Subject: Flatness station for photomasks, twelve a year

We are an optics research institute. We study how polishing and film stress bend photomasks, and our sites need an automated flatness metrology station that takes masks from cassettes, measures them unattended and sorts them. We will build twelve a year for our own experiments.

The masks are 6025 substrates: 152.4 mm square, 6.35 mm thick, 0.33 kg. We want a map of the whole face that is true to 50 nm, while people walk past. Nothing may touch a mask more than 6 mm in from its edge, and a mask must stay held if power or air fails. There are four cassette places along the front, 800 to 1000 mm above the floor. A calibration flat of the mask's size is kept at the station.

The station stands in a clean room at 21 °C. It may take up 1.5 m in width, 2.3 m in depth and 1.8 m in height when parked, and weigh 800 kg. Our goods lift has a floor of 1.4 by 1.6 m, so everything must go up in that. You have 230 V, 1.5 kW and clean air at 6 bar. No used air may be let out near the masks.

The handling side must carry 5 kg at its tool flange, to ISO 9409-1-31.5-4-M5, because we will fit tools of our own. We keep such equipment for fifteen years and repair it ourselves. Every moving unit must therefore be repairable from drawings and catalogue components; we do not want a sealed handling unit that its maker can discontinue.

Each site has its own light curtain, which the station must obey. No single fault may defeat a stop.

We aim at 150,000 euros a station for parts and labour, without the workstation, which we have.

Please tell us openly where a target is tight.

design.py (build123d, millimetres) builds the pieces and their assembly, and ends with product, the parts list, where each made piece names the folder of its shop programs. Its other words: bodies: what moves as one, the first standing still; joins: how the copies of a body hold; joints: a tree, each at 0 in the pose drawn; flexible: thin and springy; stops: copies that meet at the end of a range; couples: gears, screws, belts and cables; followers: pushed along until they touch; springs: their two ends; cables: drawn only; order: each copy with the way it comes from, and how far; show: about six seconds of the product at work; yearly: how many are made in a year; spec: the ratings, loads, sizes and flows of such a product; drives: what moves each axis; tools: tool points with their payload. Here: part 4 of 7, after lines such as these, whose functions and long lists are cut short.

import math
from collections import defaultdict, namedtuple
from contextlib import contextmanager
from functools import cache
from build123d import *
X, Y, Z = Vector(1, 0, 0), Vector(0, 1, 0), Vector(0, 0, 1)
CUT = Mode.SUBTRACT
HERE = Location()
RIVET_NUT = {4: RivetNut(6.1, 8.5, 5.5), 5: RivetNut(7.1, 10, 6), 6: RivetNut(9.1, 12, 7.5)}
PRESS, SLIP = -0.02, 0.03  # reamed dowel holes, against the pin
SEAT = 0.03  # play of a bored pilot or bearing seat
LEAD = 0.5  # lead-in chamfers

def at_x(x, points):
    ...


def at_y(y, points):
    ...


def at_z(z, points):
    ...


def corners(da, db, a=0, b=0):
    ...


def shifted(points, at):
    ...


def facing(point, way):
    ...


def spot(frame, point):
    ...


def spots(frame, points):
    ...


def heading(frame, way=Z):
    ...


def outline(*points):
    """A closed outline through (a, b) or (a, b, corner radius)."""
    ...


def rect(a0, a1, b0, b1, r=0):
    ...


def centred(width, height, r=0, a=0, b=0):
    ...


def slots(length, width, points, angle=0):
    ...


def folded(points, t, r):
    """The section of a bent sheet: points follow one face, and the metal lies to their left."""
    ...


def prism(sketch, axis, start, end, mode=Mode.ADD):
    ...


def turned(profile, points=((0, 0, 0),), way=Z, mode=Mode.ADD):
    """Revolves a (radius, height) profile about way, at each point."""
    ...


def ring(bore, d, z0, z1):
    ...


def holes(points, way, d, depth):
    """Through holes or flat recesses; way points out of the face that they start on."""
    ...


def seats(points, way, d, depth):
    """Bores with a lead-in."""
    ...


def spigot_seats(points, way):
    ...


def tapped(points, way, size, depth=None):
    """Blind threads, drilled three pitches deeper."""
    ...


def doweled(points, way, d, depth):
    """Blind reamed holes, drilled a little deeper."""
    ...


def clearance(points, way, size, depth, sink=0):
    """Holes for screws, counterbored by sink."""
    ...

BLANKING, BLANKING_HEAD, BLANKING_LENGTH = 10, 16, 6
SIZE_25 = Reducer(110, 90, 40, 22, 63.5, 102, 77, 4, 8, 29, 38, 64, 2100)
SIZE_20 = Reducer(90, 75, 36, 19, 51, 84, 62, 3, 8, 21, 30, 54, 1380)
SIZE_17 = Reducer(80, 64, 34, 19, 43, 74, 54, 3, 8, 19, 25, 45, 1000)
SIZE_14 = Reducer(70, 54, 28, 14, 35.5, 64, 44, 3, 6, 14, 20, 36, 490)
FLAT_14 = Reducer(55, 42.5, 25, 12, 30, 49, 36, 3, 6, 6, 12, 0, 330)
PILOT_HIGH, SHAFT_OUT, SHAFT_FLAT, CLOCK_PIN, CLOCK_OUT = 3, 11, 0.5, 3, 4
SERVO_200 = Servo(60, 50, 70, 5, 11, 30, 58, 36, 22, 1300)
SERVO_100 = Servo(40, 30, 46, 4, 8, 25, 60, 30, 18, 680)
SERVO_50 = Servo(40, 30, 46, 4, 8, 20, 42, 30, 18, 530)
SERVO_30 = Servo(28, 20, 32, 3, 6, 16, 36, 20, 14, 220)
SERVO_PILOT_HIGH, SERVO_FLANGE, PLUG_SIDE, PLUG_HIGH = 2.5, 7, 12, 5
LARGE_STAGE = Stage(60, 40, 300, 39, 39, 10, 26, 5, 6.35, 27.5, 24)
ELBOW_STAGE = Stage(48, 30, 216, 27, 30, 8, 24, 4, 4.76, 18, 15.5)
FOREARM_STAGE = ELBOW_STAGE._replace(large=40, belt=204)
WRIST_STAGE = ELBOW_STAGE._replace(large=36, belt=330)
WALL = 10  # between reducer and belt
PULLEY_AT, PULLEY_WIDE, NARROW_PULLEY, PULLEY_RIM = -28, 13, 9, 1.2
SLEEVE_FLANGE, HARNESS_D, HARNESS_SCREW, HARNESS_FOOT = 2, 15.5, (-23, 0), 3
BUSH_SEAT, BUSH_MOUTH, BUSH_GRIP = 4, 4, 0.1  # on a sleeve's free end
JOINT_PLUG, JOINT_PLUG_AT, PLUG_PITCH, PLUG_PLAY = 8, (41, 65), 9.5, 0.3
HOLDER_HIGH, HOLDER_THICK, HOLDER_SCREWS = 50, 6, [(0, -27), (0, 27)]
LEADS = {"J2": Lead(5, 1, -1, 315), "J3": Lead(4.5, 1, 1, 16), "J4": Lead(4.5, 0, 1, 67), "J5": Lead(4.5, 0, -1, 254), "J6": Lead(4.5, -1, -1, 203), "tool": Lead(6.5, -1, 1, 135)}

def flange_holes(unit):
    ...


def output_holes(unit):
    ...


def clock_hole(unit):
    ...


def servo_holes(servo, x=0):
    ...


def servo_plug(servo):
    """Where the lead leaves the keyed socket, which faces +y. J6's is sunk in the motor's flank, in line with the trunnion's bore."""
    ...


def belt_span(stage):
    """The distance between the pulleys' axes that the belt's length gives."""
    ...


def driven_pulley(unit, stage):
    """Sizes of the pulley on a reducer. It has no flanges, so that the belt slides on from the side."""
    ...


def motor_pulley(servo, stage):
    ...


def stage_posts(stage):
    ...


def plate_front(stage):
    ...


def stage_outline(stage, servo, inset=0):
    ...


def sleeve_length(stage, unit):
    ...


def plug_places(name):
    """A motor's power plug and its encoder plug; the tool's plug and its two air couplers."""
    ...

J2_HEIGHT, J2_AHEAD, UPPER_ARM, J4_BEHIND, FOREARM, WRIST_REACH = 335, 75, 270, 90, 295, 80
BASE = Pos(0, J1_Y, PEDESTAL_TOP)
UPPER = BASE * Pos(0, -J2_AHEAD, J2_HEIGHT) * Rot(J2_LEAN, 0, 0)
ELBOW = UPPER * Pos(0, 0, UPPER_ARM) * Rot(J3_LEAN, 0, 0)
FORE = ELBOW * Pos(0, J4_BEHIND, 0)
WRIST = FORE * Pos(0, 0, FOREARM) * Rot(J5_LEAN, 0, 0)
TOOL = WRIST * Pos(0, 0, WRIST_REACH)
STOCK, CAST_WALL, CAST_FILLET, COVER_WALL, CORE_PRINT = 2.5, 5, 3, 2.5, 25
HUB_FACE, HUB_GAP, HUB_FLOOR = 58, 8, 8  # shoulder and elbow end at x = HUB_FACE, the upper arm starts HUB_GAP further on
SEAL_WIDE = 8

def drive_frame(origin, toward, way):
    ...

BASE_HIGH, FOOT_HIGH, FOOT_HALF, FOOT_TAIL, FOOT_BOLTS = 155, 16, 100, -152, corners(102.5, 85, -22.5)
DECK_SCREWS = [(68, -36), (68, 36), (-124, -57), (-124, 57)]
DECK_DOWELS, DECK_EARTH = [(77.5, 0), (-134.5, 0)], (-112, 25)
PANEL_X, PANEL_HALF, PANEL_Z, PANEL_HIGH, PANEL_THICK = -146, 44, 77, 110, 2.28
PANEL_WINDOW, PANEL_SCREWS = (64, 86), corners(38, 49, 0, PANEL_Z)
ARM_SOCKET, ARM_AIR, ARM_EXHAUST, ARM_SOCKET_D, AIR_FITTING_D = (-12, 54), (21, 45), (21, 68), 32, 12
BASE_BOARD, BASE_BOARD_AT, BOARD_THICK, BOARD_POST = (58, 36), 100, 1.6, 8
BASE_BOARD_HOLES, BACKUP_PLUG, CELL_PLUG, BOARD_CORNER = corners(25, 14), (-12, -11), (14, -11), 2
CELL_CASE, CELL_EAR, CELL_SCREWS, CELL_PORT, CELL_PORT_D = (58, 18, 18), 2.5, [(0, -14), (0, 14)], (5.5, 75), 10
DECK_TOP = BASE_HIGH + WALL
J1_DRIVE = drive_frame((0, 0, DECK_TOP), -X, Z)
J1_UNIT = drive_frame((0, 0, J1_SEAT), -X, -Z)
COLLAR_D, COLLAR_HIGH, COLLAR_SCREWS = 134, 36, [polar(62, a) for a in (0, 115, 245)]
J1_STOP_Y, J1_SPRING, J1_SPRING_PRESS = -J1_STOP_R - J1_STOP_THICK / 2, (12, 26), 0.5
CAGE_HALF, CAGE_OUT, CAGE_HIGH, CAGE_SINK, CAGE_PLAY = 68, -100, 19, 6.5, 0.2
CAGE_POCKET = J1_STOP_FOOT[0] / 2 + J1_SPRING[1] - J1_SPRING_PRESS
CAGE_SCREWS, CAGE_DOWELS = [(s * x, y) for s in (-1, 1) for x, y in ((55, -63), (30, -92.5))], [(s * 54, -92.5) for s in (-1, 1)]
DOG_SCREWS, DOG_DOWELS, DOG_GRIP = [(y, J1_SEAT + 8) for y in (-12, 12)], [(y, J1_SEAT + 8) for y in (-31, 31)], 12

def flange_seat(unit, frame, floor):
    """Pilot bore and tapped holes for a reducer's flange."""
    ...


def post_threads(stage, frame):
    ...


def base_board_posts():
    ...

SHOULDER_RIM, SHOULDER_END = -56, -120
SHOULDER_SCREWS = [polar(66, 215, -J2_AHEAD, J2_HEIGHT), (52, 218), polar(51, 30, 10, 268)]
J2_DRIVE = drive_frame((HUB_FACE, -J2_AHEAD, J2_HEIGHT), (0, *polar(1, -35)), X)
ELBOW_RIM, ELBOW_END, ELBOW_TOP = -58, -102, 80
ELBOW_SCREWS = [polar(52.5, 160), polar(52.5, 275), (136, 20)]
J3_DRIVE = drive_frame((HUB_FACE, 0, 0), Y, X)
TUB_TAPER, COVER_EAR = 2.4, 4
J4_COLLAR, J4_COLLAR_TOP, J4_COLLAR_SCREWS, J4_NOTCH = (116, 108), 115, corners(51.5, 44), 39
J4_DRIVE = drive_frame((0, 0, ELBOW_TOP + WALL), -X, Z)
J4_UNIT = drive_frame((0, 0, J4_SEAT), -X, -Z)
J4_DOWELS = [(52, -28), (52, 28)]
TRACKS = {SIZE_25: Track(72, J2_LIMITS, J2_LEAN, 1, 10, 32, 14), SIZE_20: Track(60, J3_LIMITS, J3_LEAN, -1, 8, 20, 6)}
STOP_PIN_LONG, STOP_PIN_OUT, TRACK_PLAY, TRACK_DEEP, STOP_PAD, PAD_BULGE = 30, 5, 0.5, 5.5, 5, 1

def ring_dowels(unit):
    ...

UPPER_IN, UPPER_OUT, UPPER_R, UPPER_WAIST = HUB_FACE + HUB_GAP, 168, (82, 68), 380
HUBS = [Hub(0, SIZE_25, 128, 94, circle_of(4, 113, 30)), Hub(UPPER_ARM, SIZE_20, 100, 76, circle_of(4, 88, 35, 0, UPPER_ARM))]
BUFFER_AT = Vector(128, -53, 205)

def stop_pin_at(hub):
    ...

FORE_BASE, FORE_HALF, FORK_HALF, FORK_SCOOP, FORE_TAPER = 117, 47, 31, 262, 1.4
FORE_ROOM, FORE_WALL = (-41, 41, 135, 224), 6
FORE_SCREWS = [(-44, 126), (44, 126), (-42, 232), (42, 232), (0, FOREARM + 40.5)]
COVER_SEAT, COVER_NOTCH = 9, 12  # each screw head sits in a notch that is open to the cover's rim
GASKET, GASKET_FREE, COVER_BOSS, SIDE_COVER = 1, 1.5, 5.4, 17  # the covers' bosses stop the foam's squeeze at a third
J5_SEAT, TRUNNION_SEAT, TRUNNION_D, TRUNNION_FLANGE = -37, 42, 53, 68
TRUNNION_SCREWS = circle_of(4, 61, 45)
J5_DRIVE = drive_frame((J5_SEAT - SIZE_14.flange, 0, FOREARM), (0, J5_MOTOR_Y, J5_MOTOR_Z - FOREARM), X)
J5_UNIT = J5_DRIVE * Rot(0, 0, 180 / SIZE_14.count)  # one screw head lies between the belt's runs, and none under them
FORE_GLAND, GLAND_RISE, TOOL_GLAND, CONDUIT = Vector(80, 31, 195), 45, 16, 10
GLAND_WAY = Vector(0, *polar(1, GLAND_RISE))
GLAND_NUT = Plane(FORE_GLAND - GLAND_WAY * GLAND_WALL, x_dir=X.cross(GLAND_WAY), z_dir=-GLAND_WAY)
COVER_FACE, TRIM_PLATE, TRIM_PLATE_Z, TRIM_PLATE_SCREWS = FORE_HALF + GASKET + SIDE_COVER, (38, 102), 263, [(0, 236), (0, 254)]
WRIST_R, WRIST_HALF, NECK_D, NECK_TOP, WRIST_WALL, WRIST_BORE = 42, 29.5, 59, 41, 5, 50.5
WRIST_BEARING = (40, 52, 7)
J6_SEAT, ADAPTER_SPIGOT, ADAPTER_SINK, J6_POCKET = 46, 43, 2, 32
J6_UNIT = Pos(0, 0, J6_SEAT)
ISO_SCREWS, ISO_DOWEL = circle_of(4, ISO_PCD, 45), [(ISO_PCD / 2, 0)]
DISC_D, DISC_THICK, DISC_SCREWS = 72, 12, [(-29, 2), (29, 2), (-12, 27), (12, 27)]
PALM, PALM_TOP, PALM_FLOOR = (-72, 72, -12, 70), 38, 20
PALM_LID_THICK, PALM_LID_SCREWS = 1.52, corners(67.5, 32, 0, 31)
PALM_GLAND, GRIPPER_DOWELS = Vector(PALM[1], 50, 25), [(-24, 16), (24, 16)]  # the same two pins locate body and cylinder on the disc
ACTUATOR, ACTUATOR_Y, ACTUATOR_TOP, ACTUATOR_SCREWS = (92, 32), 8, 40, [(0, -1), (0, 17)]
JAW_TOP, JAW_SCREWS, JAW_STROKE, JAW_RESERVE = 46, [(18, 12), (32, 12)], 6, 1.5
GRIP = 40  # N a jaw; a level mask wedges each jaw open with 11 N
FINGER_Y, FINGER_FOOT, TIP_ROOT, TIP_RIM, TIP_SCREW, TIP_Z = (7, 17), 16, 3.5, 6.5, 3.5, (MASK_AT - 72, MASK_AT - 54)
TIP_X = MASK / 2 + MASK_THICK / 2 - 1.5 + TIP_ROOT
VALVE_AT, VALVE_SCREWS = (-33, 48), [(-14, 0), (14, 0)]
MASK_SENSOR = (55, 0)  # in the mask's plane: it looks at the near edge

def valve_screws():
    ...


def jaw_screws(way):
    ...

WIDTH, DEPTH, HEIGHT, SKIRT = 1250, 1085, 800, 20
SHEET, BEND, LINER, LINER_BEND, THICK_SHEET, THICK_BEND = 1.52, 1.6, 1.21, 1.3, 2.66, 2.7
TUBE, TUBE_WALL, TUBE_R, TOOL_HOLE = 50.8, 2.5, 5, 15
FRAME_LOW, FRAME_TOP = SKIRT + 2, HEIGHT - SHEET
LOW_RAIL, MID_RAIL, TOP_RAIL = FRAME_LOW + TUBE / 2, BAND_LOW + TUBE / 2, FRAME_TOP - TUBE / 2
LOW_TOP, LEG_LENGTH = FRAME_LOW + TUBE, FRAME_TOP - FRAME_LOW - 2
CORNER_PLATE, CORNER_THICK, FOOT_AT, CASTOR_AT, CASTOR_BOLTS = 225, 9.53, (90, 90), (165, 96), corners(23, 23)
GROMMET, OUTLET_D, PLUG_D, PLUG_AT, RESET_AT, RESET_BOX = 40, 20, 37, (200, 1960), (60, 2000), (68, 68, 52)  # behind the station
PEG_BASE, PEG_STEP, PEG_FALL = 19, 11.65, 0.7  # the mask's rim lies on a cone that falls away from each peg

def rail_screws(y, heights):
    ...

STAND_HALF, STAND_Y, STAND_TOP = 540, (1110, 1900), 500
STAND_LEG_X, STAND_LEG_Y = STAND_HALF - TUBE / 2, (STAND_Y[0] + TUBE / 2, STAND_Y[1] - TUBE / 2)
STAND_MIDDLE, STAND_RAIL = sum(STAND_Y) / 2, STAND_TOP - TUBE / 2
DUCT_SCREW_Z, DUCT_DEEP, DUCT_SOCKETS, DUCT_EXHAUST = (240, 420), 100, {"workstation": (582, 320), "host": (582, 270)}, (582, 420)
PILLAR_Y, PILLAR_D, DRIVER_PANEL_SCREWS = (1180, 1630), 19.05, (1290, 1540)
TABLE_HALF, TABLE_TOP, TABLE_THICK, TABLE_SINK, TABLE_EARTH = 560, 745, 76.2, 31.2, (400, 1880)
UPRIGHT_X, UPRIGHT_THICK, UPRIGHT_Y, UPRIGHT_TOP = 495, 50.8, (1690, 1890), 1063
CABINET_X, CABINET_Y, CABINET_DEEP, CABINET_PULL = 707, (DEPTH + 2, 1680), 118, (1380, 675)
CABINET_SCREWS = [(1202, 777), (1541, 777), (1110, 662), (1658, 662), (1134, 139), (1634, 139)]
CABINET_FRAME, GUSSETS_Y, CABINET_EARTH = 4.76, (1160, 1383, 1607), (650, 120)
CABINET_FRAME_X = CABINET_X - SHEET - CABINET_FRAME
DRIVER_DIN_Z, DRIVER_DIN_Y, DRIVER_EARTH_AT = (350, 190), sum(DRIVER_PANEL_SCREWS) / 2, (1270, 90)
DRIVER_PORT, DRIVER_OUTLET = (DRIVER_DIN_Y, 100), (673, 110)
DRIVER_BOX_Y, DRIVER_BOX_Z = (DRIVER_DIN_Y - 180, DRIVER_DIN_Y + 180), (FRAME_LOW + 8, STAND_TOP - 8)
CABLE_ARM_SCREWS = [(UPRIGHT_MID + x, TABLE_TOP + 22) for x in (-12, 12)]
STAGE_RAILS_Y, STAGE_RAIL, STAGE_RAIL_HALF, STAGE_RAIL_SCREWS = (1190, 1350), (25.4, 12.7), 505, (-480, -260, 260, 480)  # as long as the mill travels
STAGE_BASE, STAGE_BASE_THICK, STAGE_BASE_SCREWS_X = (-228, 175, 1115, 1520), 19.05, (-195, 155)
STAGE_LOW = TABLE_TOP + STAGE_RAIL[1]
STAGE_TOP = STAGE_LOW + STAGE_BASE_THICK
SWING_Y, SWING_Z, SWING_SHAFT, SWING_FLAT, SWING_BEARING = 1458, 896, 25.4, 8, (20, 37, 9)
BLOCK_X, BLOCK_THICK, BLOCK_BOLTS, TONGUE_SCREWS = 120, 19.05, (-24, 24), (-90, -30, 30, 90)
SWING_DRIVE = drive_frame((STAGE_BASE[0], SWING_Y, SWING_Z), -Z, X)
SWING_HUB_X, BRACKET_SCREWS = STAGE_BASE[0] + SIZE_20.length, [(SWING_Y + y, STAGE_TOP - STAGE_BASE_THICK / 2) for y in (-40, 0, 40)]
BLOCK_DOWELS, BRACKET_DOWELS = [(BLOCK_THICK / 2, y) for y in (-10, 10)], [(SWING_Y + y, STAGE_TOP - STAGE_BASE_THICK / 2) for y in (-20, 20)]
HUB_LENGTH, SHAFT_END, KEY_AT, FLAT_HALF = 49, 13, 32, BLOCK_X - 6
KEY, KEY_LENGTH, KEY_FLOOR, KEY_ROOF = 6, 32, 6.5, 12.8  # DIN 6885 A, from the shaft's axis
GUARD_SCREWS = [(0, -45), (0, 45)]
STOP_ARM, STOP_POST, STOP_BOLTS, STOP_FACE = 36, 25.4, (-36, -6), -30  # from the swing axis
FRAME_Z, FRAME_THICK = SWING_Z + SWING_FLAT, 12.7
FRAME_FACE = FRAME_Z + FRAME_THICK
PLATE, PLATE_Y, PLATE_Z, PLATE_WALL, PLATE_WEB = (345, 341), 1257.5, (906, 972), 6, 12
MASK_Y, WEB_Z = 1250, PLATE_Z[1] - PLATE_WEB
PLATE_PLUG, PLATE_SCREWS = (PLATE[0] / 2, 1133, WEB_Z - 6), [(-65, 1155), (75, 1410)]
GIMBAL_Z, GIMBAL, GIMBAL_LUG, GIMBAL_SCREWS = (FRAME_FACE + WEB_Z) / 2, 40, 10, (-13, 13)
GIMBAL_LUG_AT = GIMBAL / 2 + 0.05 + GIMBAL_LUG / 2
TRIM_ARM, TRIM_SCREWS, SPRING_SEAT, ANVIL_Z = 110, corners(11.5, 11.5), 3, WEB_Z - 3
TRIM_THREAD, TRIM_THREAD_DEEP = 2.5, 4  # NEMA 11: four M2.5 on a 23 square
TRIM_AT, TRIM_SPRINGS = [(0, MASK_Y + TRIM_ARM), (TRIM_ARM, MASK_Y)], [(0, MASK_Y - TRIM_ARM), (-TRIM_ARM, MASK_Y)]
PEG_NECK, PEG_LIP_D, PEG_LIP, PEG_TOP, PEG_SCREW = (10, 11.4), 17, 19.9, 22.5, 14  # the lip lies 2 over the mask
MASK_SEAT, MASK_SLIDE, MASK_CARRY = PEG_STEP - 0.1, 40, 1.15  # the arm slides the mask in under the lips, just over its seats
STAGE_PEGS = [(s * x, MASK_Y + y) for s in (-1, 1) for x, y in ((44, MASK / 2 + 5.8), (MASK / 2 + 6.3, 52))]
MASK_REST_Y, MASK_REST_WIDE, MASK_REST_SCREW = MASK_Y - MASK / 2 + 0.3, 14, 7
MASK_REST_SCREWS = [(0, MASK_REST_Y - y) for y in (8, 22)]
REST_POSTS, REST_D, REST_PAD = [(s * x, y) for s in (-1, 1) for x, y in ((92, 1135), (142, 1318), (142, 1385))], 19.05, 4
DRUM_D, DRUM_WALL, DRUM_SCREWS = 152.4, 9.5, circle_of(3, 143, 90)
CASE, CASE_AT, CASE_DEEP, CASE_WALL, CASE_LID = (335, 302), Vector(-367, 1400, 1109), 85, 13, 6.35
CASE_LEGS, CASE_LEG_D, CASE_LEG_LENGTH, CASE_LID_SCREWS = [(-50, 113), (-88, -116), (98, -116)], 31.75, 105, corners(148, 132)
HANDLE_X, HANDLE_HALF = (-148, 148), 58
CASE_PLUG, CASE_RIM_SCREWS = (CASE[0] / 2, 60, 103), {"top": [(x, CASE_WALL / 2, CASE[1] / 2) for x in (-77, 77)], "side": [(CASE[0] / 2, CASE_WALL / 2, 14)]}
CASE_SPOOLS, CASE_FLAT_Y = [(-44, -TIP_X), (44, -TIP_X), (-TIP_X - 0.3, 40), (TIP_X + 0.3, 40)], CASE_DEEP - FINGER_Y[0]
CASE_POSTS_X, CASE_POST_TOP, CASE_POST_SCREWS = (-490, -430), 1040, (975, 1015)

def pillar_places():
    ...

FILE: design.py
@cache
def make_cabinet_frame():
    (front, rear), face = CABINET_Y, CABINET_X - SHEET
    with BuildPart() as frame:
        prism(rect(front + 8, rear - 8, SKIRT + 8, HEIGHT - 8, 8), X, CABINET_FRAME_X, face)
        prism(rect(front + 65, rear - 65, 520, 755, 20), X, CABINET_FRAME_X, face, CUT)
        prism(rect(DRIVER_BOX_Y[0] + 12, DRIVER_BOX_Y[1] - 12, DRIVER_BOX_Z[0] + 30, DRIVER_BOX_Z[1] - 12, 20), X, CABINET_FRAME_X, face, CUT)
        prism(centred(32, 24, 5, rear - 2, CABINET_EARTH[1]), X, CABINET_FRAME_X, face, CUT)  # passes the cover's earth stud
        holes(at_x(face, CABINET_SCREWS), X, 4, face - CABINET_FRAME_X)
        holes(at_x(face, pillar_places()), X, 12.2, face - CABINET_FRAME_X)
    return frame.part


@cache
def make_cabinet_gusset():
    """Carries the cover's top."""
    tip, top = CABINET_X - CABINET_DEEP + 4, FRAME_TOP - 0.4
    with BuildPart() as gusset:
        prism(outline((tip, top, 3), (tip, top - 12, 3), (CABINET_FRAME_X, top - 42), (CABINET_FRAME_X, top, 3)), Y, -CABINET_FRAME / 2, CABINET_FRAME / 2)
    return gusset.part


@cache
def make_cabinet_pillar():
    """Its spigot is welded into the frame."""
    length, r = CABINET_FRAME_X - STAND_HALF, PILLAR_D / 2
    with BuildPart() as pillar:
        turned([(0, 0), (r, 0), (r, length), (6, length), (6, length + 3), (0, length + 3)])
        tapped([(0, 0, 0)], -Z, 6, 18)
    return pillar.part


def driver_panel_screws():
    return [(y, z) for y in DRIVER_PANEL_SCREWS for z in (LOW_RAIL, STAND_RAIL)]


@cache
def make_driver_panel():
    """A tray whose walls reach the cabinet's frame, so that the screwed cover closes it; its roof has no openings."""
    face, rim, start = STAND_HALF + THICK_SHEET, CABINET_FRAME_X - 0.5, THICK_SHEET + THICK_BEND
    (front, rear), (low, high) = DRIVER_BOX_Y, DRIVER_BOX_Z
    with BuildPart() as panel:
        prism(folded([(rim, rear), (STAND_HALF, rear), (STAND_HALF, front), (rim, front)], THICK_SHEET, THICK_BEND), Z, low + start, high - start)
        prism(folded([(rim, high), (STAND_HALF, high), (STAND_HALF, low), (rim, low)], THICK_SHEET, THICK_BEND), Y, front + start, rear - start)
        prism(rect(STAND_HALF + start + 4, rim, front, rear), Z, high - THICK_SHEET, high)
        prism(slots(70, 4, [(620, z) for z in range(170, 450, 14)]), Y, front, rear, CUT)
        holes(at_y(rear, [DRIVER_OUTLET]), Y, GROMMET, THICK_SHEET)
        clearance(at_x(face, driver_panel_screws()), X, 5, THICK_SHEET)
        holes(at_x(face, rail_screws(DRIVER_DIN_Y, DRIVER_DIN_Z)), X, RIVET_NUT[4].hole, THICK_SHEET)
        holes(at_x(face, [DRIVER_EARTH_AT]), X, 5, THICK_SHEET)
        holes(at_x(face, [DRIVER_PORT]), X, GROMMET, THICK_SHEET)
    return panel.part


@cache
def make_cable_duct():
    y = STAND_Y[1]
    with BuildPart() as duct:
        prism(folded([(STAND_LEG_X - 20, y), (616, y), (616, y + DUCT_DEEP), (548, y + DUCT_DEEP)], SHEET, BEND), Z, 200, 715)
        holes(at_y(y + DUCT_DEEP, [*DUCT_SOCKETS.values(), DUCT_EXHAUST]), Y, 12.4, SHEET)
        clearance([(STAND_LEG_X, y, z) for z in DUCT_SCREW_Z], -Y, 5, SHEET)
        prism(rect(STAND_LEG_X - 30, 566, STAND_TOP + 60, 730, 8), Y, y, y + SHEET, CUT)
    return duct.part


@cache
def make_cable_arm():
    y, z = UPRIGHT_Y[1], TABLE_TOP + 22
    with BuildPart() as arm:
        prism(outline((UPRIGHT_X, y), (615, y, 4), (640, y + 60, 10), (640, y + 100, 10), (550, y + 100, 10), (550, y + 12, 6), (UPRIGHT_X, y + 12)), Z, z - 12.7, z + 12.7)
        prism(rect(562, 612, y + 22, y + 88, 12), Z, z - 12.7, z + 12.7, CUT)
        clearance(at_y(y + 12, CABLE_ARM_SCREWS), Y, 5, 12)
    return arm.part


@cache
def make_stage_rail():
    wide, high = STAGE_RAIL
    with BuildPart() as bar:
        prism(rect(-wide / 2, wide / 2, 0, high), X, -STAGE_RAIL_HALF, STAGE_RAIL_HALF)
        clearance([(x, 0, high) for x in STAGE_RAIL_SCREWS], Z, 6, high, 6.7)
        holes([(x, 0, high) for x in STAGE_BASE_SCREWS_X], Z, 6, high)
    return bar.part


def block_bolts():
    return [(BLOCK_X + BLOCK_THICK / 2, SWING_Y + y) for y in BLOCK_BOLTS]


def stage_base_screws():
    return [(x, y) for x in STAGE_BASE_SCREWS_X for y in STAGE_RAILS_Y]


@cache
def make_stage_base():
    with BuildPart() as base:
        prism(rect(*STAGE_BASE, 3), Z, STAGE_LOW, STAGE_TOP)
        clearance(at_z(STAGE_TOP, stage_base_screws()), Z, 6, STAGE_BASE_THICK, 7.05)
        clearance(at_z(STAGE_LOW, block_bolts() + REST_POSTS), -Z, 6, STAGE_BASE_THICK, 7.05)
        clearance(at_z(STAGE_LOW, shifted(DRUM_SCREWS, (0, MASK_Y))), -Z, 4, STAGE_BASE_THICK, 7.05)
        clearance([(0, SWING_Y + y, STAGE_LOW) for y in STOP_BOLTS], -Z, 8, STAGE_BASE_THICK, 9.05)
        tapped(at_x(STAGE_BASE[0], BRACKET_SCREWS), -X, 6)
        doweled(at_x(STAGE_BASE[0], BRACKET_DOWELS), -X, 5 + PRESS, 8.5)
        holes(at_z(STAGE_TOP, shifted(BLOCK_DOWELS, (BLOCK_X, SWING_Y))), Z, 5 + PRESS, STAGE_BASE_THICK)
    return base.part


@cache
def make_stop_post():
    """About the swing axis. Its screw sets where the frame's tail stops, so that the mask cannot reach the reference flat."""
    low, top = STAGE_TOP - SWING_Z, 12 - STOP_ARM
    with BuildPart() as post:
        prism(outline((-46, low), (4, low), (4, top, 4), (STOP_FACE, top, 3), (STOP_FACE, top - 30, 15), (-46, low + 28, 15)), X, -STOP_POST / 2, STOP_POST / 2)
        holes([(0, STOP_FACE, -STOP_ARM)], -Y, 8, 4 - STOP_FACE)
        tapped([(0, y, low) for y in STOP_BOLTS], -Z, 8)
    return post.part


@cache
def make_rest_post():
    high = FRAME_Z - STAGE_TOP - REST_PAD
    with BuildPart() as post:
        turned([(0, 0), (REST_D / 2, 0), (REST_D / 2, 0.55 * high), (7, 0.55 * high + 2.5), (7, high), (0, high)])
        tapped([(0, 0, 0)], -Z, 6)
    return post.part


@cache
def make_rest_pad():
    with BuildPart() as pad:
        turned([(0, -REST_PAD), (5.05, -REST_PAD), (6, 0), (0, 0)])
    return pad.part


@cache
def make_stage_drum():
    with BuildPart() as drum:
        turned(ring(DRUM_D - 2 * DRUM_WALL, DRUM_D, 0, FRAME_Z - STAGE_TOP - 6))
        tapped(at_z(0, DRUM_SCREWS), -Z, 4)
    return drum.part


@cache
def make_bearing_block():
    """About the swing axis; the bearing goes in from x = 0. It carries the shaft's free end, and the reducer's own bearing the other."""
    low = STAGE_TOP - SWING_Z
    with BuildPart() as block:
        prism(outline((-35, low), (35, low), (35, low + 25, 8), (25, -50, 30), (25, 25, 24.9), (-25, 25, 24.9), (-25, -50, 30), (-35, low + 25, 8)), X, 0, BLOCK_THICK)
        holes([(0, 0, 0)], -X, SWING_BEARING[1] - 5, BLOCK_THICK)
        seats([(0, 0, 0)], -X, SWING_BEARING[1] - 0.01, SWING_BEARING[2])
        tapped([(BLOCK_THICK / 2, y, low) for y in BLOCK_BOLTS], -Z, 6)
        doweled(at_z(low, BLOCK_DOWELS), -Z, 5 + SLIP, 7)
    return block.part


def key_outline():
    return slots(KEY_LENGTH, KEY, [(SWING_HUB_X + KEY_AT, 0)])


@cache
def make_key():
    with BuildPart() as key:
        prism(key_outline(), Z, KEY_FLOOR, KEY_FLOOR + KEY)
    return key.part


@cache
def make_swing_shaft():
    r, journal, left, right = SWING_SHAFT / 2, SWING_BEARING[0] / 2 - 0.005, SWING_HUB_X + SHAFT_END, BLOCK_X + BLOCK_THICK
    with BuildPart() as shaft:
        turned([(0, left), (journal - LEAD, left), (journal, left + LEAD), (journal, -BLOCK_X), (r, -BLOCK_X), (r, BLOCK_X), (journal, BLOCK_X), (journal, right - LEAD), (journal - LEAD, right), (0, right)], way=X)
        prism(centred(2 * FLAT_HALF, SWING_SHAFT + 2), Z, SWING_FLAT, r + 1, CUT)
        prism(key_outline(), Z, KEY_FLOOR, r, CUT)
        holes([(x, 0, SWING_FLAT) for x in TONGUE_SCREWS], Z, 5, r + SWING_FLAT)
    return shaft.part


@cache
def make_swing_hub():
    """On the reducer's output, at z = 0."""
    pilot, bore, r = (SIZE_20.pilot + SEAT) / 2, (SWING_BEARING[0] + SEAT) / 2, SIZE_20.output / 2
    with BuildPart() as hub:
        turned([(pilot + LEAD, 0), (r, 0), (r, HUB_FLOOR), (21, HUB_FLOOR), (21, HUB_LENGTH), (bore + LEAD, HUB_LENGTH), (bore, HUB_LENGTH - LEAD), (bore, SHAFT_OUT + 1), (16, SHAFT_OUT + 1),
                (16, PILOT_HIGH + 0.5), (pilot, PILOT_HIGH + 0.5), (pilot, LEAD)])
        clearance(at_z(HUB_FLOOR, output_holes(SIZE_20)), Z, SIZE_20.screw, HUB_FLOOR)
        holes(at_z(HUB_FLOOR, clock_hole(SIZE_20)), Z, CLOCK_PIN + SLIP, HUB_FLOOR)
        prism(rect(-KEY_ROOF, 0, -KEY / 2, KEY / 2), Z, SHAFT_OUT + 1, HUB_LENGTH, CUT)
        holes([(-21, 0, KEY_AT)], -X, 5, 21 - KEY_ROOF)
    return hub.part


@cache
def make_belt_guard():
    """Over the swing drive's belt, with a window for the motor."""
    stage, span = ELBOW_STAGE, belt_span(ELBOW_STAGE)
    roof = plate_front(stage) - stage.plate - stage.post_screw - 1
    with BuildPart() as guard:
        prism(stage_outline(stage, SERVO_100, -1 - COVER_WALL), Z, roof - COVER_WALL, -WALL)
        prism(slots(2 * GUARD_SCREWS[1][1] + 10, 12, [(0, 0)], 90), Z, -WALL - COVER_EAR, -WALL)
        prism(stage_outline(stage, SERVO_100, -1), Z, roof, -WALL, CUT)
        prism(rect(span - 28, span + 22, -21, 21, 2), Z, roof - COVER_WALL, roof, CUT)
        clearance(at_z(-WALL, GUARD_SCREWS), Z, 4, COVER_EAR)
    return guard.part


@cache
def make_drive_bracket():
    face = STAGE_BASE[0]
    with BuildPart() as bracket:
        prism(outline((SWING_Y - 50, STAGE_LOW, 3), (SWING_Y + 50, STAGE_LOW, 3), (SWING_Y + 50, SWING_Z + 50, 40), (SWING_Y - 50, SWING_Z + 50, 40)), X, face - WALL, face)
        flange_seat(SIZE_20, SWING_DRIVE, WALL)
        post_threads(ELBOW_STAGE, SWING_DRIVE)
        holes(spots(SWING_DRIVE, at_z(0, GUARD_SCREWS)), X, 4, WALL)
        clearance(at_x(face, BRACKET_SCREWS), X, 6, WALL)
        holes(at_x(face, BRACKET_DOWELS), X, 5 + SLIP, WALL)
    return bracket.part


def gimbal_screws(axis):
    return [((s * GIMBAL_LUG_AT, MASK_Y + d) if axis == X else (d, MASK_Y + s * GIMBAL_LUG_AT)) for s in (-1, 1) for d in GIMBAL_SCREWS]


@cache
def make_swing_frame():
    wide, tongue, front, neck, rear = 155, BLOCK_X - 8, PLATE_Y - PLATE[1] / 2 + 14, PLATE_Y + PLATE[1] / 2 - 14, SWING_Y + 11
    right = [(wide, front, 16), (wide, neck, 16), (tongue, neck, 8), (tongue, rear, 4), (20, rear, 8), (20, SWING_Y + STOP_ARM + 8, 6)]
    with BuildPart() as frame:
        prism(outline(*right, *((-x, y, r) for x, y, r in right[::-1])), Z, FRAME_Z, FRAME_FACE)
        clearance([(x, SWING_Y, FRAME_FACE) for x in TONGUE_SCREWS], Z, 5, FRAME_THICK, 5.7)
        holes(at_z(FRAME_FACE, gimbal_screws(X)), Z, 4, FRAME_THICK)
        holes(at_z(FRAME_FACE, gimbal_screws(Y)), Z, 9, FRAME_THICK)
        holes(at_z(FRAME_FACE, TRIM_SPRINGS), Z, 13, SPRING_SEAT)
        holes(at_z(FRAME_FACE, TRIM_AT), Z, 22.2, FRAME_THICK)
        clearance(at_z(FRAME_FACE, [p for at in TRIM_AT for p in shifted(TRIM_SCREWS, at)]), Z, TRIM_THREAD, FRAME_THICK)
        for sx, sy in corners(1, 1):
            prism(centred(66, 66, 12, sx * 72, MASK_Y + sy * 66), Z, FRAME_Z, FRAME_FACE, CUT)
    return frame.part


@cache
def make_gimbal_cross():
    with BuildPart() as cross:
        prism(centred(GIMBAL, GIMBAL, 3), Z, -7, 7)
        for way in (X, -X, Y, -Y):
            doweled([way * (GIMBAL / 2)], way, 5 + PRESS, 10)
    return cross.part


@cache
def make_gimbal_lug():
    """About its pin, along x; it stands toward -z."""
    low = FRAME_FACE - GIMBAL_Z
    with BuildPart() as lug:
        prism(outline((-17, low), (17, low), (17, low + 8), (7, low + 8, 2.5), (7, 7, 6.9), (-7, 7, 6.9), (-7, low + 8, 2.5), (-17, low + 8)), X, -GIMBAL_LUG / 2, GIMBAL_LUG / 2)
        holes([(GIMBAL_LUG / 2, 0, 0)], X, 5 + SLIP, GIMBAL_LUG)
        clearance([(0, y, low) for y in GIMBAL_SCREWS], -Z, 4, 8)
    return lug.part


@cache
def make_trim_motor():
    with BuildPart() as motor:
        prism(centred(28, 28, 2), Z, -44, 0)
        turned([(0, 0), (11, 0), (11, 2), (7, 2), (7, 26), (0, 26)])
        holes([(0, 0, 26)], Z, 5.06, 50)
        holes(at_z(0, TRIM_SCREWS), Z, TRIM_THREAD, TRIM_THREAD_DEEP)
    return motor.part


SPRING_D, SPRING_WIRE, SPRING_COILS, SPRING_FREE, SPRING_FITTED = 12, 1.4, 14, 62, WEB_Z - FRAME_FACE + 2 * SPRING_SEAT


@cache
def make_trim_spring():
    with BuildPart() as spring:
        turned(ring(SPRING_D - 2 * SPRING_WIRE, SPRING_D, 0, SPRING_FITTED))
    return spring.part


@cache
def make_support_plate():
    (wide, deep), (low, top) = PLATE, PLATE_Z
    with BuildPart() as plate:
        prism(centred(wide, deep, 25, 0, PLATE_Y), Z, low, top)
        prism(centred(wide - 2 * PLATE_WALL, deep - 2 * PLATE_WALL, 25 - PLATE_WALL, 0, PLATE_Y), Z, low, WEB_Z, CUT)
        prism(rect(4 - BLOCK_X, BLOCK_X - 4, PLATE_Y, SWING_Y), Z, low, FRAME_FACE + 3, CUT)
        holes(at_z(WEB_Z, TRIM_SPRINGS), -Z, 13, SPRING_SEAT)
        tapped(at_z(WEB_Z, gimbal_screws(Y)), -Z, 4, 7.5)
        doweled(at_z(WEB_Z, TRIM_AT), -Z, 6 + PRESS, 7.5)
        holes(at_z(top, STAGE_PEGS + MASK_REST_SCREWS + PLATE_SCREWS), Z, 3, PLATE_WEB)
        holes([PLATE_PLUG], X, BLANKING, PLATE_WALL)
    return plate.part


@cache
def make_mask_support():
    """Two carry the mask's lower edge and two guide its sides. The neck widens upward, so that the upright mask stands on its front edge
    and leans on the rest; the lips stop it at 3.8 degrees, before it can topple."""
    (low, high), lip = (d / 2 for d in PEG_NECK), PEG_LIP_D / 2
    with BuildPart() as peg:
        turned([(1.7, 0), (PEG_BASE / 2, 0), (PEG_BASE / 2, PEG_STEP - PEG_FALL), (low, PEG_STEP), (high, PEG_LIP), (lip, PEG_LIP), (lip, PEG_TOP - 1), (lip - 1, PEG_TOP),
                (3.1, PEG_TOP), (3.1, PEG_SCREW), (1.7, PEG_SCREW)])
    return peg.part

@cache
def make_mask_rest():
    """The middle of the mask's upper rim lies on its ramp."""
    y, top = MASK_REST_Y, MASK_SEAT + 0.35
    with BuildPart() as rest:
        prism(outline((y - 28, 0), (y + 4, 0), (y + 4, MASK_SEAT - 0.7), (y - 2, top), (y - 28, top, 1.5)), X, -MASK_REST_WIDE / 2, MASK_REST_WIDE / 2)
        clearance(at_z(top, MASK_REST_SCREWS), Z, 3, top, top - MASK_REST_SCREW)
    return rest.part


def handle_screws():
    return [(x, s * HANDLE_HALF) for x in HANDLE_X for s in (-1, 1)]


@cache
def make_calibration_case():
    wide, high = CASE
    with BuildPart() as case:
        prism(centred(wide, high, 25), Y, 0, CASE_DEEP)
        a, b = wide / 2 - 6, high / 2 - 6
        ear = lambda i, j: [(i * a, j * (b - 26), 10), (i * (a - 26), j * (b - 26), 5), (i * (a - 26), j * b, 10)][::i * j]
        prism(outline(*ear(1, 1), *ear(-1, 1), *ear(-1, -1), *ear(1, -1)), Y, CASE_WALL, CASE_DEEP, CUT)
        tapped(at_y(CASE_DEEP, CASE_LID_SCREWS), Y, 4)
        clearance(at_y(0, CASE_LEGS), -Y, 8, CASE_WALL)
        holes(at_y(0, handle_screws()), -Y, 4, CASE_WALL)
        tapped(CASE_RIM_SCREWS["top"], Z, 3, 9)
        tapped(CASE_RIM_SCREWS["side"], X, 3, 9)
        holes([CASE_PLUG], X, BLANKING, BLANKING_LENGTH)
    return case.part


def case_post_screws():
    return [(x - CASE_AT.X, z - CASE_AT.Z) for x in CASE_POSTS_X for z in CASE_POST_SCREWS]


@cache
def make_calibration_lid():
    with BuildPart() as lid:
        prism(centred(*CASE, 25), Y, CASE_DEEP, CASE_DEEP + CASE_LID)
        clearance(at_y(CASE_DEEP, CASE_LID_SCREWS), -Y, 4, CASE_LID)
        holes(at_y(CASE_DEEP, case_post_screws()), -Y, 5, CASE_LID)
        spigot_seats(at_y(CASE_DEEP, CASE_SPOOLS), -Y)
        holes(at_y(CASE_DEEP, CASE_SPOOLS), -Y, 3, CASE_LID)
    return lid.part


@cache
def make_case_leg():
    with BuildPart() as leg:
        turned([(0, 0), (CASE_LEG_D / 2, 0), (CASE_LEG_D / 2, CASE_LEG_LENGTH - 2), (CASE_LEG_D / 2 - 2, CASE_LEG_LENGTH), (0, CASE_LEG_LENGTH)])
        tapped([(0, 0, 0)], -Z, 8)
    return leg.part


@cache
def make_handle():
    """A bow handle on z = 0, along y."""
    a = HANDLE_HALF - 10
    with BuildPart() as handle:
        prism(folded([(a + 20, 0), (a, 0), (a - 4, 28), (4 - a, 28), (-a, 0), (-a - 20, 0)][::-1], 4, 3), X, -8, 8)
        clearance([(0, s * HANDLE_HALF, 4) for s in (-1, 1)], Z, 4, 4)
    return handle.part


# ---------------------------------------------------------------- where each copy goes, on which body, and in what order

places, bodies, joins, order = defaultdict(list), defaultdict(list), [], []
joints, couples, drives, named = [], [], [], {}
benches, carriers = [order], ["station"]
SIDES = (1, -1)


def lying(at, x, y):
    return Plane(Vector(at), x_dir=x, z_dir=x.cross(y)).location


def turned_about(at, way):
    """For the piece on the +x side, and its twin on the other."""
    return Pos(at) * Rot(0, 0, 0 if way > 0 else 180)


def rounded(vector):
    return [round(v, 4) for v in Vector(vector)]


def place(name, at, body=None):
    places[name].append(at)
    copy = f"{name}-{len(places[name])}"
    bodies[body or carriers[-1]].append(copy)
    return copy


def step(copies, way, travel, **words):
    """travel: how far along way, or a list of further moves that follow a short one along way."""
    if isinstance(travel, list):
        words["path"] = [rounded(way * travel[0]), *map(rounded, travel[1:])]
    elif benches[-1] and way is not None:
        words |= {"from": rounded(way), "travel": travel}
    benches[-1].append({"put": copies, **words})
    return copies


def put(name, at, way=Z, travel=150, body=None, **fixed_to):
    """Puts one copy on; a keyword such as weld=[copies] says how it is joined to them."""
    copy, = step([place(name, at, body)], way, travel)
    joins.extend([copy, other, how] for how, others in fixed_to.items() for other in ([others] if isinstance(others, str) else others))
    return copy


def put_all(name, frame, points, way, travel=40, **fixed_to):
    """Round pieces whose z points along way, and which come from that side."""
    way = heading(frame, way)
    copies = step([place(name, facing(p, way)) for p in spots(frame, points)], way * fixed_to.pop("side", 1), travel)
    joins.extend([copy, other, how] for how, other in fixed_to.items() for copy in copies)
    return copies


def screws(size, length, frame, points, way, kind="Screw", then=()):
    return put_all(f"{kind} M{size}x{length}", frame, points, way, [length + 2, *then] if then else length + 2)


def buttons(size, length, frame, points, way, then=()):
    return screws(size, length, frame, points, way, "Button screw", then)


def rivet_nuts(size, host, points, way):
    put_all(f"Rivet nut M{size}", HERE, points, way, RIVET_NUT[size].length + 2, crimp=host)


def in_panel(name, nut, frame, point, way, thick, nut_way=55):
    """A socket, sensor or fitting, and the nut behind its panel."""
    copy, = put_all(name, frame, [point], way, 70)
    put_all(nut, frame, [Vector(point) - way * thick], -way, nut_way)
    return copy


@contextmanager
def on(body):
    carriers.append(body)
    yield
    carriers.pop()


@contextmanager
def group(name, way=Z, travel=200):
    """What is put inside is built aside, and then goes on as one."""
    benches.append([])
    yield
    steps = benches.pop()
    benches[-1].append({"group": name, "steps": steps})
    step(["@" + name], way, travel)


def hinge(name, parent, child, frame, way=Z, limits=None, **words):
    joints.append({"name": name, "type": "hinge", "on": parent, "moves": child, "at": rounded(frame.position), "axis": rounded(heading(frame, way)), **({"range": list(limits)} if limits else {}), **words})


def slide(name, parent, child, frame, way, limits):
    hinge(name, parent, child, frame, way, limits, type="slide")


# Drives. ratio: turns of the reducer's input, seen from the motor's link, for one turn of the joint.
Drive = namedtuple("Drive", "name parent child carrier unit size ratio servo stage")
J1 = Drive("J1", "station", "shoulder", "station", SIZE_25, "25", -120, SERVO_200, LARGE_STAGE)
J2 = Drive("J2", "shoulder", "upper arm", "shoulder", SIZE_25, "25", 121, SERVO_200, LARGE_STAGE)
J3 = Drive("J3", "upper arm", "elbow", "elbow", SIZE_20, "20", -101, SERVO_100, ELBOW_STAGE)
J4 = Drive("J4", "elbow", "forearm", "elbow", SIZE_17, "17", -80, SERVO_50, FOREARM_STAGE)
J5 = Drive("J5", "forearm", "wrist", "forearm", SIZE_14, "14", 101, SERVO_50, WRIST_STAGE)
J6 = Drive("J6", "wrist", "tool", "wrist", FLAT_14, "14 flat", 101, SERVO_30, None)
SWING = Drive("swing", "table", "swing frame", "table", SIZE_20, "20", 101, SERVO_100, ELBOW_STAGE)
WATTS = {SERVO_200: 200, SERVO_100: 100, SERVO_50: 50, SERVO_30: 30}


def pulley_name(sizes):
    return f"{'Narrow pulley' if sizes[2] == NARROW_PULLEY else 'Pulley'} {sizes[0]}T bore {sizes[1]}"


def put_pulley(axis, role, sizes, frame, way):
    _, bore, *_, screw_at = sizes
    with on(f"{axis.name} {role}"):
        named[axis, role] = put(pulley_name(sizes), frame, way, 35)
        put_all("Set screw M3x5", frame, [(bore / 2 - SHAFT_FLAT + 5, 0, screw_at)], X, 20)


def reducer_part(axis, part):
    """J1 and J2 have the same unit, but for the side on which its input shaft is long."""
    return f"{'Base wave generator' if axis is J1 and part == 'Wave generator' else part} {axis.size}"


def put_reducer(axis, frame, way, drive=None):
    """The unit with its pulley; the flexspline is on the child link where the ratio is negative."""
    flange, output = (axis.child, axis.parent) if axis.ratio < 0 else (axis.parent, axis.child)
    shaft = f"{axis.name} {'input' if axis.stage else 'rotor'}"
    with group(f"{axis.name} reducer", way, 90):
        parts = (("Flexspline", flange), ("Roller outer ring", flange), ("Roller inner ring", output), ("Circular spline", output), ("Wave generator", shaft))
        copies = step([place(reducer_part(axis, part), frame, body) for part, body in parts], Z, 0)
        if axis.stage:
            put_pulley(axis, "input", driven_pulley(axis.unit, axis.stage), drive * Pos(0, 0, pulley_at(axis.stage)), -heading(drive))
    hinge(shaft, axis.carrier, shaft, drive or frame)
    couples.append({"follows": shaft, "drive": axis.name, "ratio": axis.ratio * (-1 if axis is SWING else 1), "between": [copies[4], copies[0 if axis.carrier == output else 3]], "unit": True})


def pulley_at(stage):
    return -SHAFT_OUT if stage is WRIST_STAGE else PULLEY_AT


def put_servo(axis, frame, travel=60):
    parts = (("stator", axis.carrier), ("rotor", f"{axis.name} rotor"), ("brake", axis.carrier), ("encoder", axis.carrier))
    named[axis, "motor"] = step([place(f"Servo {WATTS[axis.servo]} W {part}", frame, body) for part, body in parts], -heading(frame), travel)[:2]
    named[axis, "plug"] = spot(frame, servo_plug(axis.servo)), heading(frame, Y)


def put_belt(axis, drive):
    stage = axis.stage
    belt, = step([place(f"Belt {stage.belt}", drive * Pos(0, 0, pulley_at(stage)), axis.carrier)], None, 0, in_place="wound")
    hinge(f"{axis.name} rotor", axis.carrier, f"{axis.name} rotor", drive * Pos(belt_span(stage), 0, 0))
    couples.append({"follows": f"{axis.name} rotor", "drive": f"{axis.name} input", "between": [named[axis, "rotor"], named[axis, "input"]], "belt": belt})


def put_belt_stage(axis, drive):
    stage, servo, size = axis.stage, axis.servo, "Large" if axis.stage is LARGE_STAGE else "Small"
    front, back, motor = plate_front(stage), plate_front(stage) - stage.plate, drive * Pos(belt_span(stage), 0, 0) * Rot(0, 0, 90)
    with on(axis.carrier):
        put_all(f"{size} motor post", drive, at_z(-WALL, stage_posts(stage)), -Z, 130)
        with group(f"{axis.name} motor", -heading(drive), 170):
            plate = put(f"{size} motor plate", drive * Pos(0, 0, front))
            if axis is not SWING:
                sleeve = put(f"{size} sleeve", drive * Pos(0, 0, back), -heading(drive), 110, glue=plate)
                put("Cable clamp", drive * Pos(0, 0, back), -heading(drive), 20)
                buttons(3, 8, drive, at_z(back - HARNESS_FOOT, [HARNESS_SCREW]), -Z)
            put_servo(axis, motor * Pos(0, 0, back))
            put(f"{size} nut plate", motor * Pos(0, 0, front), heading(drive), 35)
            screws(servo.screw, 4 * servo.screw, motor, at_z(back - SERVO_FLANGE, servo_holes(servo)), -Z)
            put_pulley(axis, "rotor", motor_pulley(servo, stage), motor * Pos(0, 0, PULLEY_AT), heading(drive))
            put_belt(axis, drive)
        screws(stage.post_screw, 5 * stage.post_screw + 15, drive, at_z(back, stage_posts(stage)), -Z)
        if axis is not SWING:
            end, aside = back + sleeve_length(stage, SIZE_25 if stage is LARGE_STAGE else SIZE_20), {J1: -X * 150, J4: X * 100}.get(axis, X * 10)
            put(f"{size} bush", drive * Pos(0, 0, end), heading(drive), [BUSH_SEAT + 6, aside], press=sleeve)


def put_joint_plugs(axis, drive, leads):
    frame = named[axis, "holder"] = drive * Pos(0, 0, plate_front(axis.stage) - axis.stage.plate)
    pad = put("Plug pad", frame, -heading(drive), 130, glue=put("Plug holder", frame, -heading(drive), 130))
    screws(4, HOLDER_HIGH + 5, frame, at_z(-HOLDER_HIGH, HOLDER_SCREWS), -Z)
    every = [at for name in leads for at in plug_places(name)]
    for name, points in (("Joint plug", every[:-2]), ("Air coupler", every[-2:])):
        put_all(name, frame, at_z(-JOINT_PLUG_AT[0], points), -Z, 100, press=pad)


def flange_screws(axis, frame, length):
    screws(axis.unit.screw, length, frame, at_z(axis.unit.flange, flange_holes(axis.unit)), Z)


def output_screws(axis, frame, floor, length=16):
    screws(axis.unit.screw, length, frame, at_z(axis.unit.length + floor, output_holes(axis.unit)), Z)


def put_board(name, frame, screw_holes):
    named[name] = frame
    put(name, frame, heading(frame), 20)
    screws(3, 6, frame, at_z(BOARD_THICK, screw_holes), Z)


def build_turret():
    """The shoulder on J1, with the deck and the motor that hang in the base."""
    with on("shoulder"):
        put("Shoulder", BASE)
        put_reducer(J1, BASE * J1_UNIT, -Z, BASE * J1_DRIVE)
        flange_screws(J1, BASE * J1_UNIT, 30)
        put_all("Pin 8x20", BASE, at_x(HUB_FACE - 10, DOG_DOWELS), X, press="Shoulder-1")
        put("Stop dog", BASE, X, 30)
        screws(6, 25, BASE, at_x(HUB_FACE + DOG_GRIP, DOG_SCREWS), X, then=[X * 20])
    with group("deck", -Z, 90):
        deck = put("Base deck", BASE)
        collar = put("Base collar", BASE * Pos(0, 0, DECK_TOP))
        screws(4, 16, BASE, at_z(BASE_HIGH, COLLAR_SCREWS), -Z)
        put("Lip seal 110", BASE * Pos(0, 0, DECK_TOP + COLLAR_HIGH - SEAL_WIDE), press=collar)
        put_all("Pin 8x20", BASE, at_z(BASE_HIGH + 0.5, CAGE_DOWELS), Z, press=deck)
        with group("stop", Z, 60):
            cage = put("Stop cage", BASE)
            put("Stop block", BASE, -Z, 40)
            for way in SIDES:
                put("Stop spring", BASE * facing((way * CAGE_POCKET, J1_STOP_Y, DECK_TOP + J1_SPRING[0] / 2), -X * way), -Z, 20, glue=cage)
        screws(6, 20, BASE, at_z(DECK_TOP + CAGE_HIGH - CAGE_SINK, CAGE_SCREWS), Z)
        put_earth_point("arm", BASE * lying((*DECK_EARTH, DECK_TOP), Y, -X))
    output_screws(J1, BASE * J1_UNIT, WALL)
    put_belt_stage(J1, BASE * J1_DRIVE)


def build_hub_drive(axis, drive, housing, length):
    put_all("Pin 6x12", drive, at_z(-6, ring_dowels(axis.unit)), Z, press=f"{housing}-1")
    put_reducer(axis, drive, heading(drive), drive)
    flange_screws(axis, drive, length)
    ring = put(f"{housing} ring", drive, heading(drive), 60, glue=f"Roller outer ring {axis.size}-{len(places['Roller outer ring ' + axis.size])}")
    for end in (-1, 1):
        put(f"{housing} pad", drive * Pos(0, 0, HUB_GAP - 0.5 - TRACK_DEEP + STOP_PAD / 2) * Rot(0 if end == TRACKS[axis.unit].way else 180, 0, 0), heading(drive), 20, glue=ring)
    put_belt_stage(axis, drive)
    put_joint_plugs(axis, drive, list(LEADS)[axis is J3:])


def build_wrist():
    unit, motor = FORE * J5_UNIT, FORE * J5_DRIVE * Pos(belt_span(WRIST_STAGE), 0, 0)
    left, up = heading(FORE, -X), heading(WRIST)
    wrist = put("Wrist", WRIST, heading(FORE), 110, "wrist")
    put_reducer(J5, unit, left, unit)
    screws(3, 20, unit, at_z(0, flange_holes(SIZE_14)), -Z)
    with on("wrist"):
        output_screws(J5, unit, WRIST_WALL, 12)
    seat = WRIST * facing((WRIST_HALF - WRIST_BEARING[2], 0, 0), X)
    outer, _ = step([place("Wrist bearing outer ring", seat, "wrist"), place("Wrist bearing inner ring", seat)], -left, 40)
    joins.append([outer, wrist, "press"])
    with group("trunnion", -left, 40):
        put("Trunnion", FORE * drive_frame((0, 0, FOREARM), Y, X))
        put("Wave washer", FORE * facing((WRIST_HALF, 0, FOREARM), X), left, 20)
    screws(3, 12, FORE, at_x(TRUNNION_SEAT + 4, shifted(TRUNNION_SCREWS, (0, FOREARM))), X)
    face = -J5_UNIT.position.X - FORE_HALF
    put_servo(J5, motor * Pos(0, 0, face + FORE_WALL) * Rot(180, 0, 0), 120)
    put("Small nut plate", motor * Pos(0, 0, face - WRIST_STAGE.plate), left, 30)
    screws(4, 18, motor, at_z(face + FORE_WALL + SERVO_FLANGE, servo_holes(SERVO_50)), Z)
    put_pulley(J5, "rotor", motor_pulley(SERVO_50, WRIST_STAGE), motor * Pos(0, 0, pulley_at(WRIST_STAGE)), left)
    put_belt(J5, FORE * J5_DRIVE)
    with on("wrist"):
        with group("J6 motor", up, 100):
            put("Wrist neck", WRIST)
            put_servo(J6, WRIST * Pos(0, 0, NECK_TOP - ADAPTER_SINK) * Rot(0, 0, -90))
            screws(3, 10, WRIST, at_z(J6_SEAT - 3.5, servo_holes(SERVO_30)), Z)
        put_reducer(J6, WRIST * J6_UNIT, up)
        flange_screws(J6, WRIST * J6_UNIT, 25)
    with on("tool"):
        with group("flange", up, 40):
            flange = put("Tool flange", TOOL)
            put_all("Pin 5x12", TOOL, at_z(-6, ISO_DOWEL), Z, press=flange)
        screws(3, 12, TOOL, at_z(-4, output_holes(FLAT_14)), Z)


def build_forearm():
    down = heading(FORE, -Z)
    put("Forearm", FORE)
    put_reducer(J4, FORE * J4_UNIT, down, FORE * J4_DRIVE)
    flange_screws(J4, FORE * J4_UNIT, 25)
    with on("elbow"):
        with group("forearm collar", down, 80):
            collar = put("Forearm collar", FORE)
            put("Lip seal 80", FORE * Pos(0, 0, J4_COLLAR_TOP - SEAL_WIDE), -down, press=collar)
        output_screws(J4, FORE * J4_UNIT, WALL)
    put_belt_stage(J4, FORE * J4_DRIVE)
    build_wrist()


def build_gripper():
    up = heading(TOOL)
    with group("tool disc", up, 30):
        put_all("Pin 4x20", TOOL, at_z(4, GRIPPER_DOWELS), Z, press=put("Tool disc", TOOL))
    screws(5, 14, TOOL, at_z(DISC_THICK - 6, ISO_SCREWS), Z)
    put("Gripper body", TOOL, up, 30)
    screws(4, 12, TOOL, at_z(PALM_FLOOR - 4.5, DISC_SCREWS), Z)
    put_all("Conduit gland", TOOL, [PALM_GLAND], X)
    put("Gripper valve", TOOL * Pos(*VALVE_AT, PALM_FLOOR), up, 30)
    screws(3, 16, TOOL, at_z(PALM_FLOOR + 11, valve_screws()), Z)
    jaws = {1: "Left jaw", -1: "Right jaw"}
    case, *moving = step([place("Gripper cylinder", TOOL)] + [place(name, TOOL, name.lower()) for name in jaws.values()], up, 30)
    screws(4, 20, TOOL, at_z(ACTUATOR_TOP - 6.5, ACTUATOR_SCREWS), Z)
    with group("gripper lid", up, 30):
        put("Gripper lid", TOOL)
        in_panel("Mask sensor", "Nut M8x1", TOOL, (*MASK_SENSOR, PALM_TOP + PALM_LID_THICK), Z, PALM_LID_THICK)
    buttons(3, 8, TOOL, at_z(PALM_TOP + PALM_LID_THICK, PALM_LID_SCREWS), Z)
    for (way, name), jaw in zip(jaws.items(), moving):
        tips = [(way * TIP_X, z) for z in TIP_Z]
        with on(name.lower()):
            finger = put("Finger", TOOL * turned_about((0, JAW_SCREWS[0][1], 0), way) * Pos(0, -JAW_SCREWS[0][1], 0), up, 30)
            screws(3, 20, TOOL, at_z(JAW_TOP + FINGER_FOOT, jaw_screws(way)), Z)
            put_all("Finger tip", TOOL, at_y(0, tips), -Y, press=finger)
            screws(3, 20, TOOL, at_y(-TIP_SCREW, tips), -Y)
        slide(name.lower(), "tool", name.lower(), TOOL * Pos(way * 25, ACTUATOR_Y, ACTUATOR_TOP), X * way, (0, JAW_STROKE))
        drives.append({"joint": name.lower(), "by": [case, jaw], "rated": GRIP, "peak": GRIP, "speed": 60, "brake": False})


def build_arm():
    base = put("Base", BASE)
    put_all("Pin 5x16", BASE, at_z(BASE_HIGH - 9.5, DECK_DOWELS), Z, press=base)
    with group("turret", Z, 200):
        build_turret()
    screws(6, 20, BASE, at_z(DECK_TOP, DECK_SCREWS[:2]), Z, then=[X * 40])
    screws(6, 20, BASE, at_z(DECK_TOP, DECK_SCREWS[2:]), Z)
    outside = PANEL_X - PANEL_THICK
    with group("connector panel", -X, 50):
        panel = put("Connector panel", BASE)
        put_all("Standoff", BASE, at_x(outside, base_board_posts()), X, side=-1, press=panel)
        in_panel("Arm socket", "Nut M32x1", BASE, (outside, *ARM_SOCKET), -X, PANEL_THICK)
        for at in (ARM_AIR, ARM_EXHAUST):
            in_panel("Air fitting", "Nut M12x1", BASE, (outside, *at), -X, PANEL_THICK)
        put_all("Lead grommet", BASE, [(outside, *CELL_PORT)], -X)
        cell = BASE * lying((outside, 0, BASE_BOARD_AT), -Y, Z)
        put("Backup cell", cell, -X, 30)
        screws(3, 6, cell, at_z(CELL_EAR, CELL_SCREWS), Z)
        put_board("Backup board", BASE * lying((outside + BOARD_POST, 0, BASE_BOARD_AT), Y, Z), BASE_BOARD_HOLES)
    buttons(4, 10, BASE, at_x(outside, PANEL_SCREWS), -X)
    with on("shoulder"):
        build_hub_drive(J2, BASE * J2_DRIVE, "Shoulder", 30)
    with on("upper arm"):
        with group("upper arm", X, 80):
            arm = put("Upper arm", UPPER)
            for hub in HUBS:
                put_all(f"Lip seal {hub.unit.d}", UPPER, [(UPPER_IN + SEAL_WIDE, 0, hub.z)], -X, press=arm)
                put_all(f"Pin {TRACKS[hub.unit].pin}x{STOP_PIN_LONG}", UPPER, [stop_pin_at(hub) - X * STOP_PIN_OUT], X, side=-1, press=arm)
            put_all("Buffer", UPPER, [BUFFER_AT + Y], -Y)
        output_screws(J2, BASE * J2_DRIVE, HUB_FLOOR)
    with on("elbow"), group("elbow", -X, 80):
        put("Elbow", ELBOW)
        build_hub_drive(J3, ELBOW * J3_DRIVE, "Elbow", 25)
        put_all("Pin 4x12", FORE, at_z(ELBOW_TOP - 8, J4_DOWELS), Z, press="Elbow-1")
        with on("forearm"), group("forearm", heading(FORE), [4.5, X * -200]):
            build_forearm()
        screws(4, 30, FORE, at_z(J4_COLLAR_TOP - 13, J4_COLLAR_SCREWS), Z)
    with on("upper arm"):
        output_screws(J3, ELBOW * J3_DRIVE, HUB_FLOOR)
        for name, hub in zip(("Shoulder lid", "Elbow lid"), HUBS):
            put(name, UPPER, X, 20)
            buttons(4, 10, UPPER, at_x(UPPER_OUT, hub.screws), X)
    for body, frame, rim, points in (("shoulder", BASE, SHOULDER_RIM, SHOULDER_SCREWS), ("elbow", ELBOW, ELBOW_RIM, ELBOW_SCREWS)):
        with on(body):
            put(f"{body.capitalize()} cover", frame, -X, 80)
            screws(4, 12, frame, at_x(rim - COVER_EAR, points), -X)
    with on("forearm"):
        for way, name in zip(SIDES, ("Encoder cover", "Belt cover")):
            put("Forearm gasket", FORE * Pos(way * (FORE_HALF + GASKET_FREE / 2) - GASKET_FREE / 2, 0, 0), X * way, 30)
            with group(name.lower(), X * way, 40):
                put(name, FORE)
                if way > 0:
                    put("Cover plate", FORE, X, 20)
                    buttons(3, 8, FORE, at_x(COVER_FACE + LINER, TRIM_PLATE_SCREWS), X)
                    put_all("Nut M3", FORE, at_x(COVER_FACE - 2, TRIM_PLATE_SCREWS), -X)
                    put_all("Conduit gland", FORE, [FORE_GLAND], GLAND_WAY)
                    put("Nut M16x1.5", FORE * GLAND_NUT.location, heading(FORE, -GLAND_WAY), [16, X * -60])
            screws(3, 16, FORE, at_x(way * (FORE_HALF + GASKET + COVER_SEAT), FORE_SCREWS), X * way)
    with on("tool"):
        build_gripper()


def welded_frame(leg, length, leg_x, leg_y, leg_faces, rails, rail_up):
    """Legs, and pairs of rails (name, height, along); the corner plates go in on the first two pairs."""
    made, feet = {}, []
    posts = {(sx, sy): put(leg, lying((sx * leg_x, y, FRAME_LOW + length / 2), Z, leg_faces(sx)), Z, 50) for sx in SIDES for sy, y in zip(SIDES, leg_y)}
    for k, (name, z, along) in enumerate(rails):
        for way, y in zip(SIDES, leg_y):
            if along == X:
                made[k, way] = put(name, Pos(0, y, z), -Y * way, 80, weld=[posts[s, way] for s in SIDES])
            else:
                made[k, way] = put(name, drive_frame((way * leg_x, sum(leg_y) / 2, z), Y, rail_up(way)), X * way, 80, weld=[posts[way, s] for s in SIDES])
        for sx, sy in posts if k == 1 else ():
            feet.append(lying((sx * (leg_x + TUBE / 2), leg_y[sy < 0] - sy * TUBE / 2, LOW_TOP + CORNER_THICK / 2), -X * sx, Y * sy))
            put("Corner plate", feet[-1], Z, length, weld=[made[0, sy], made[1, sx]])
    return made, feet, posts
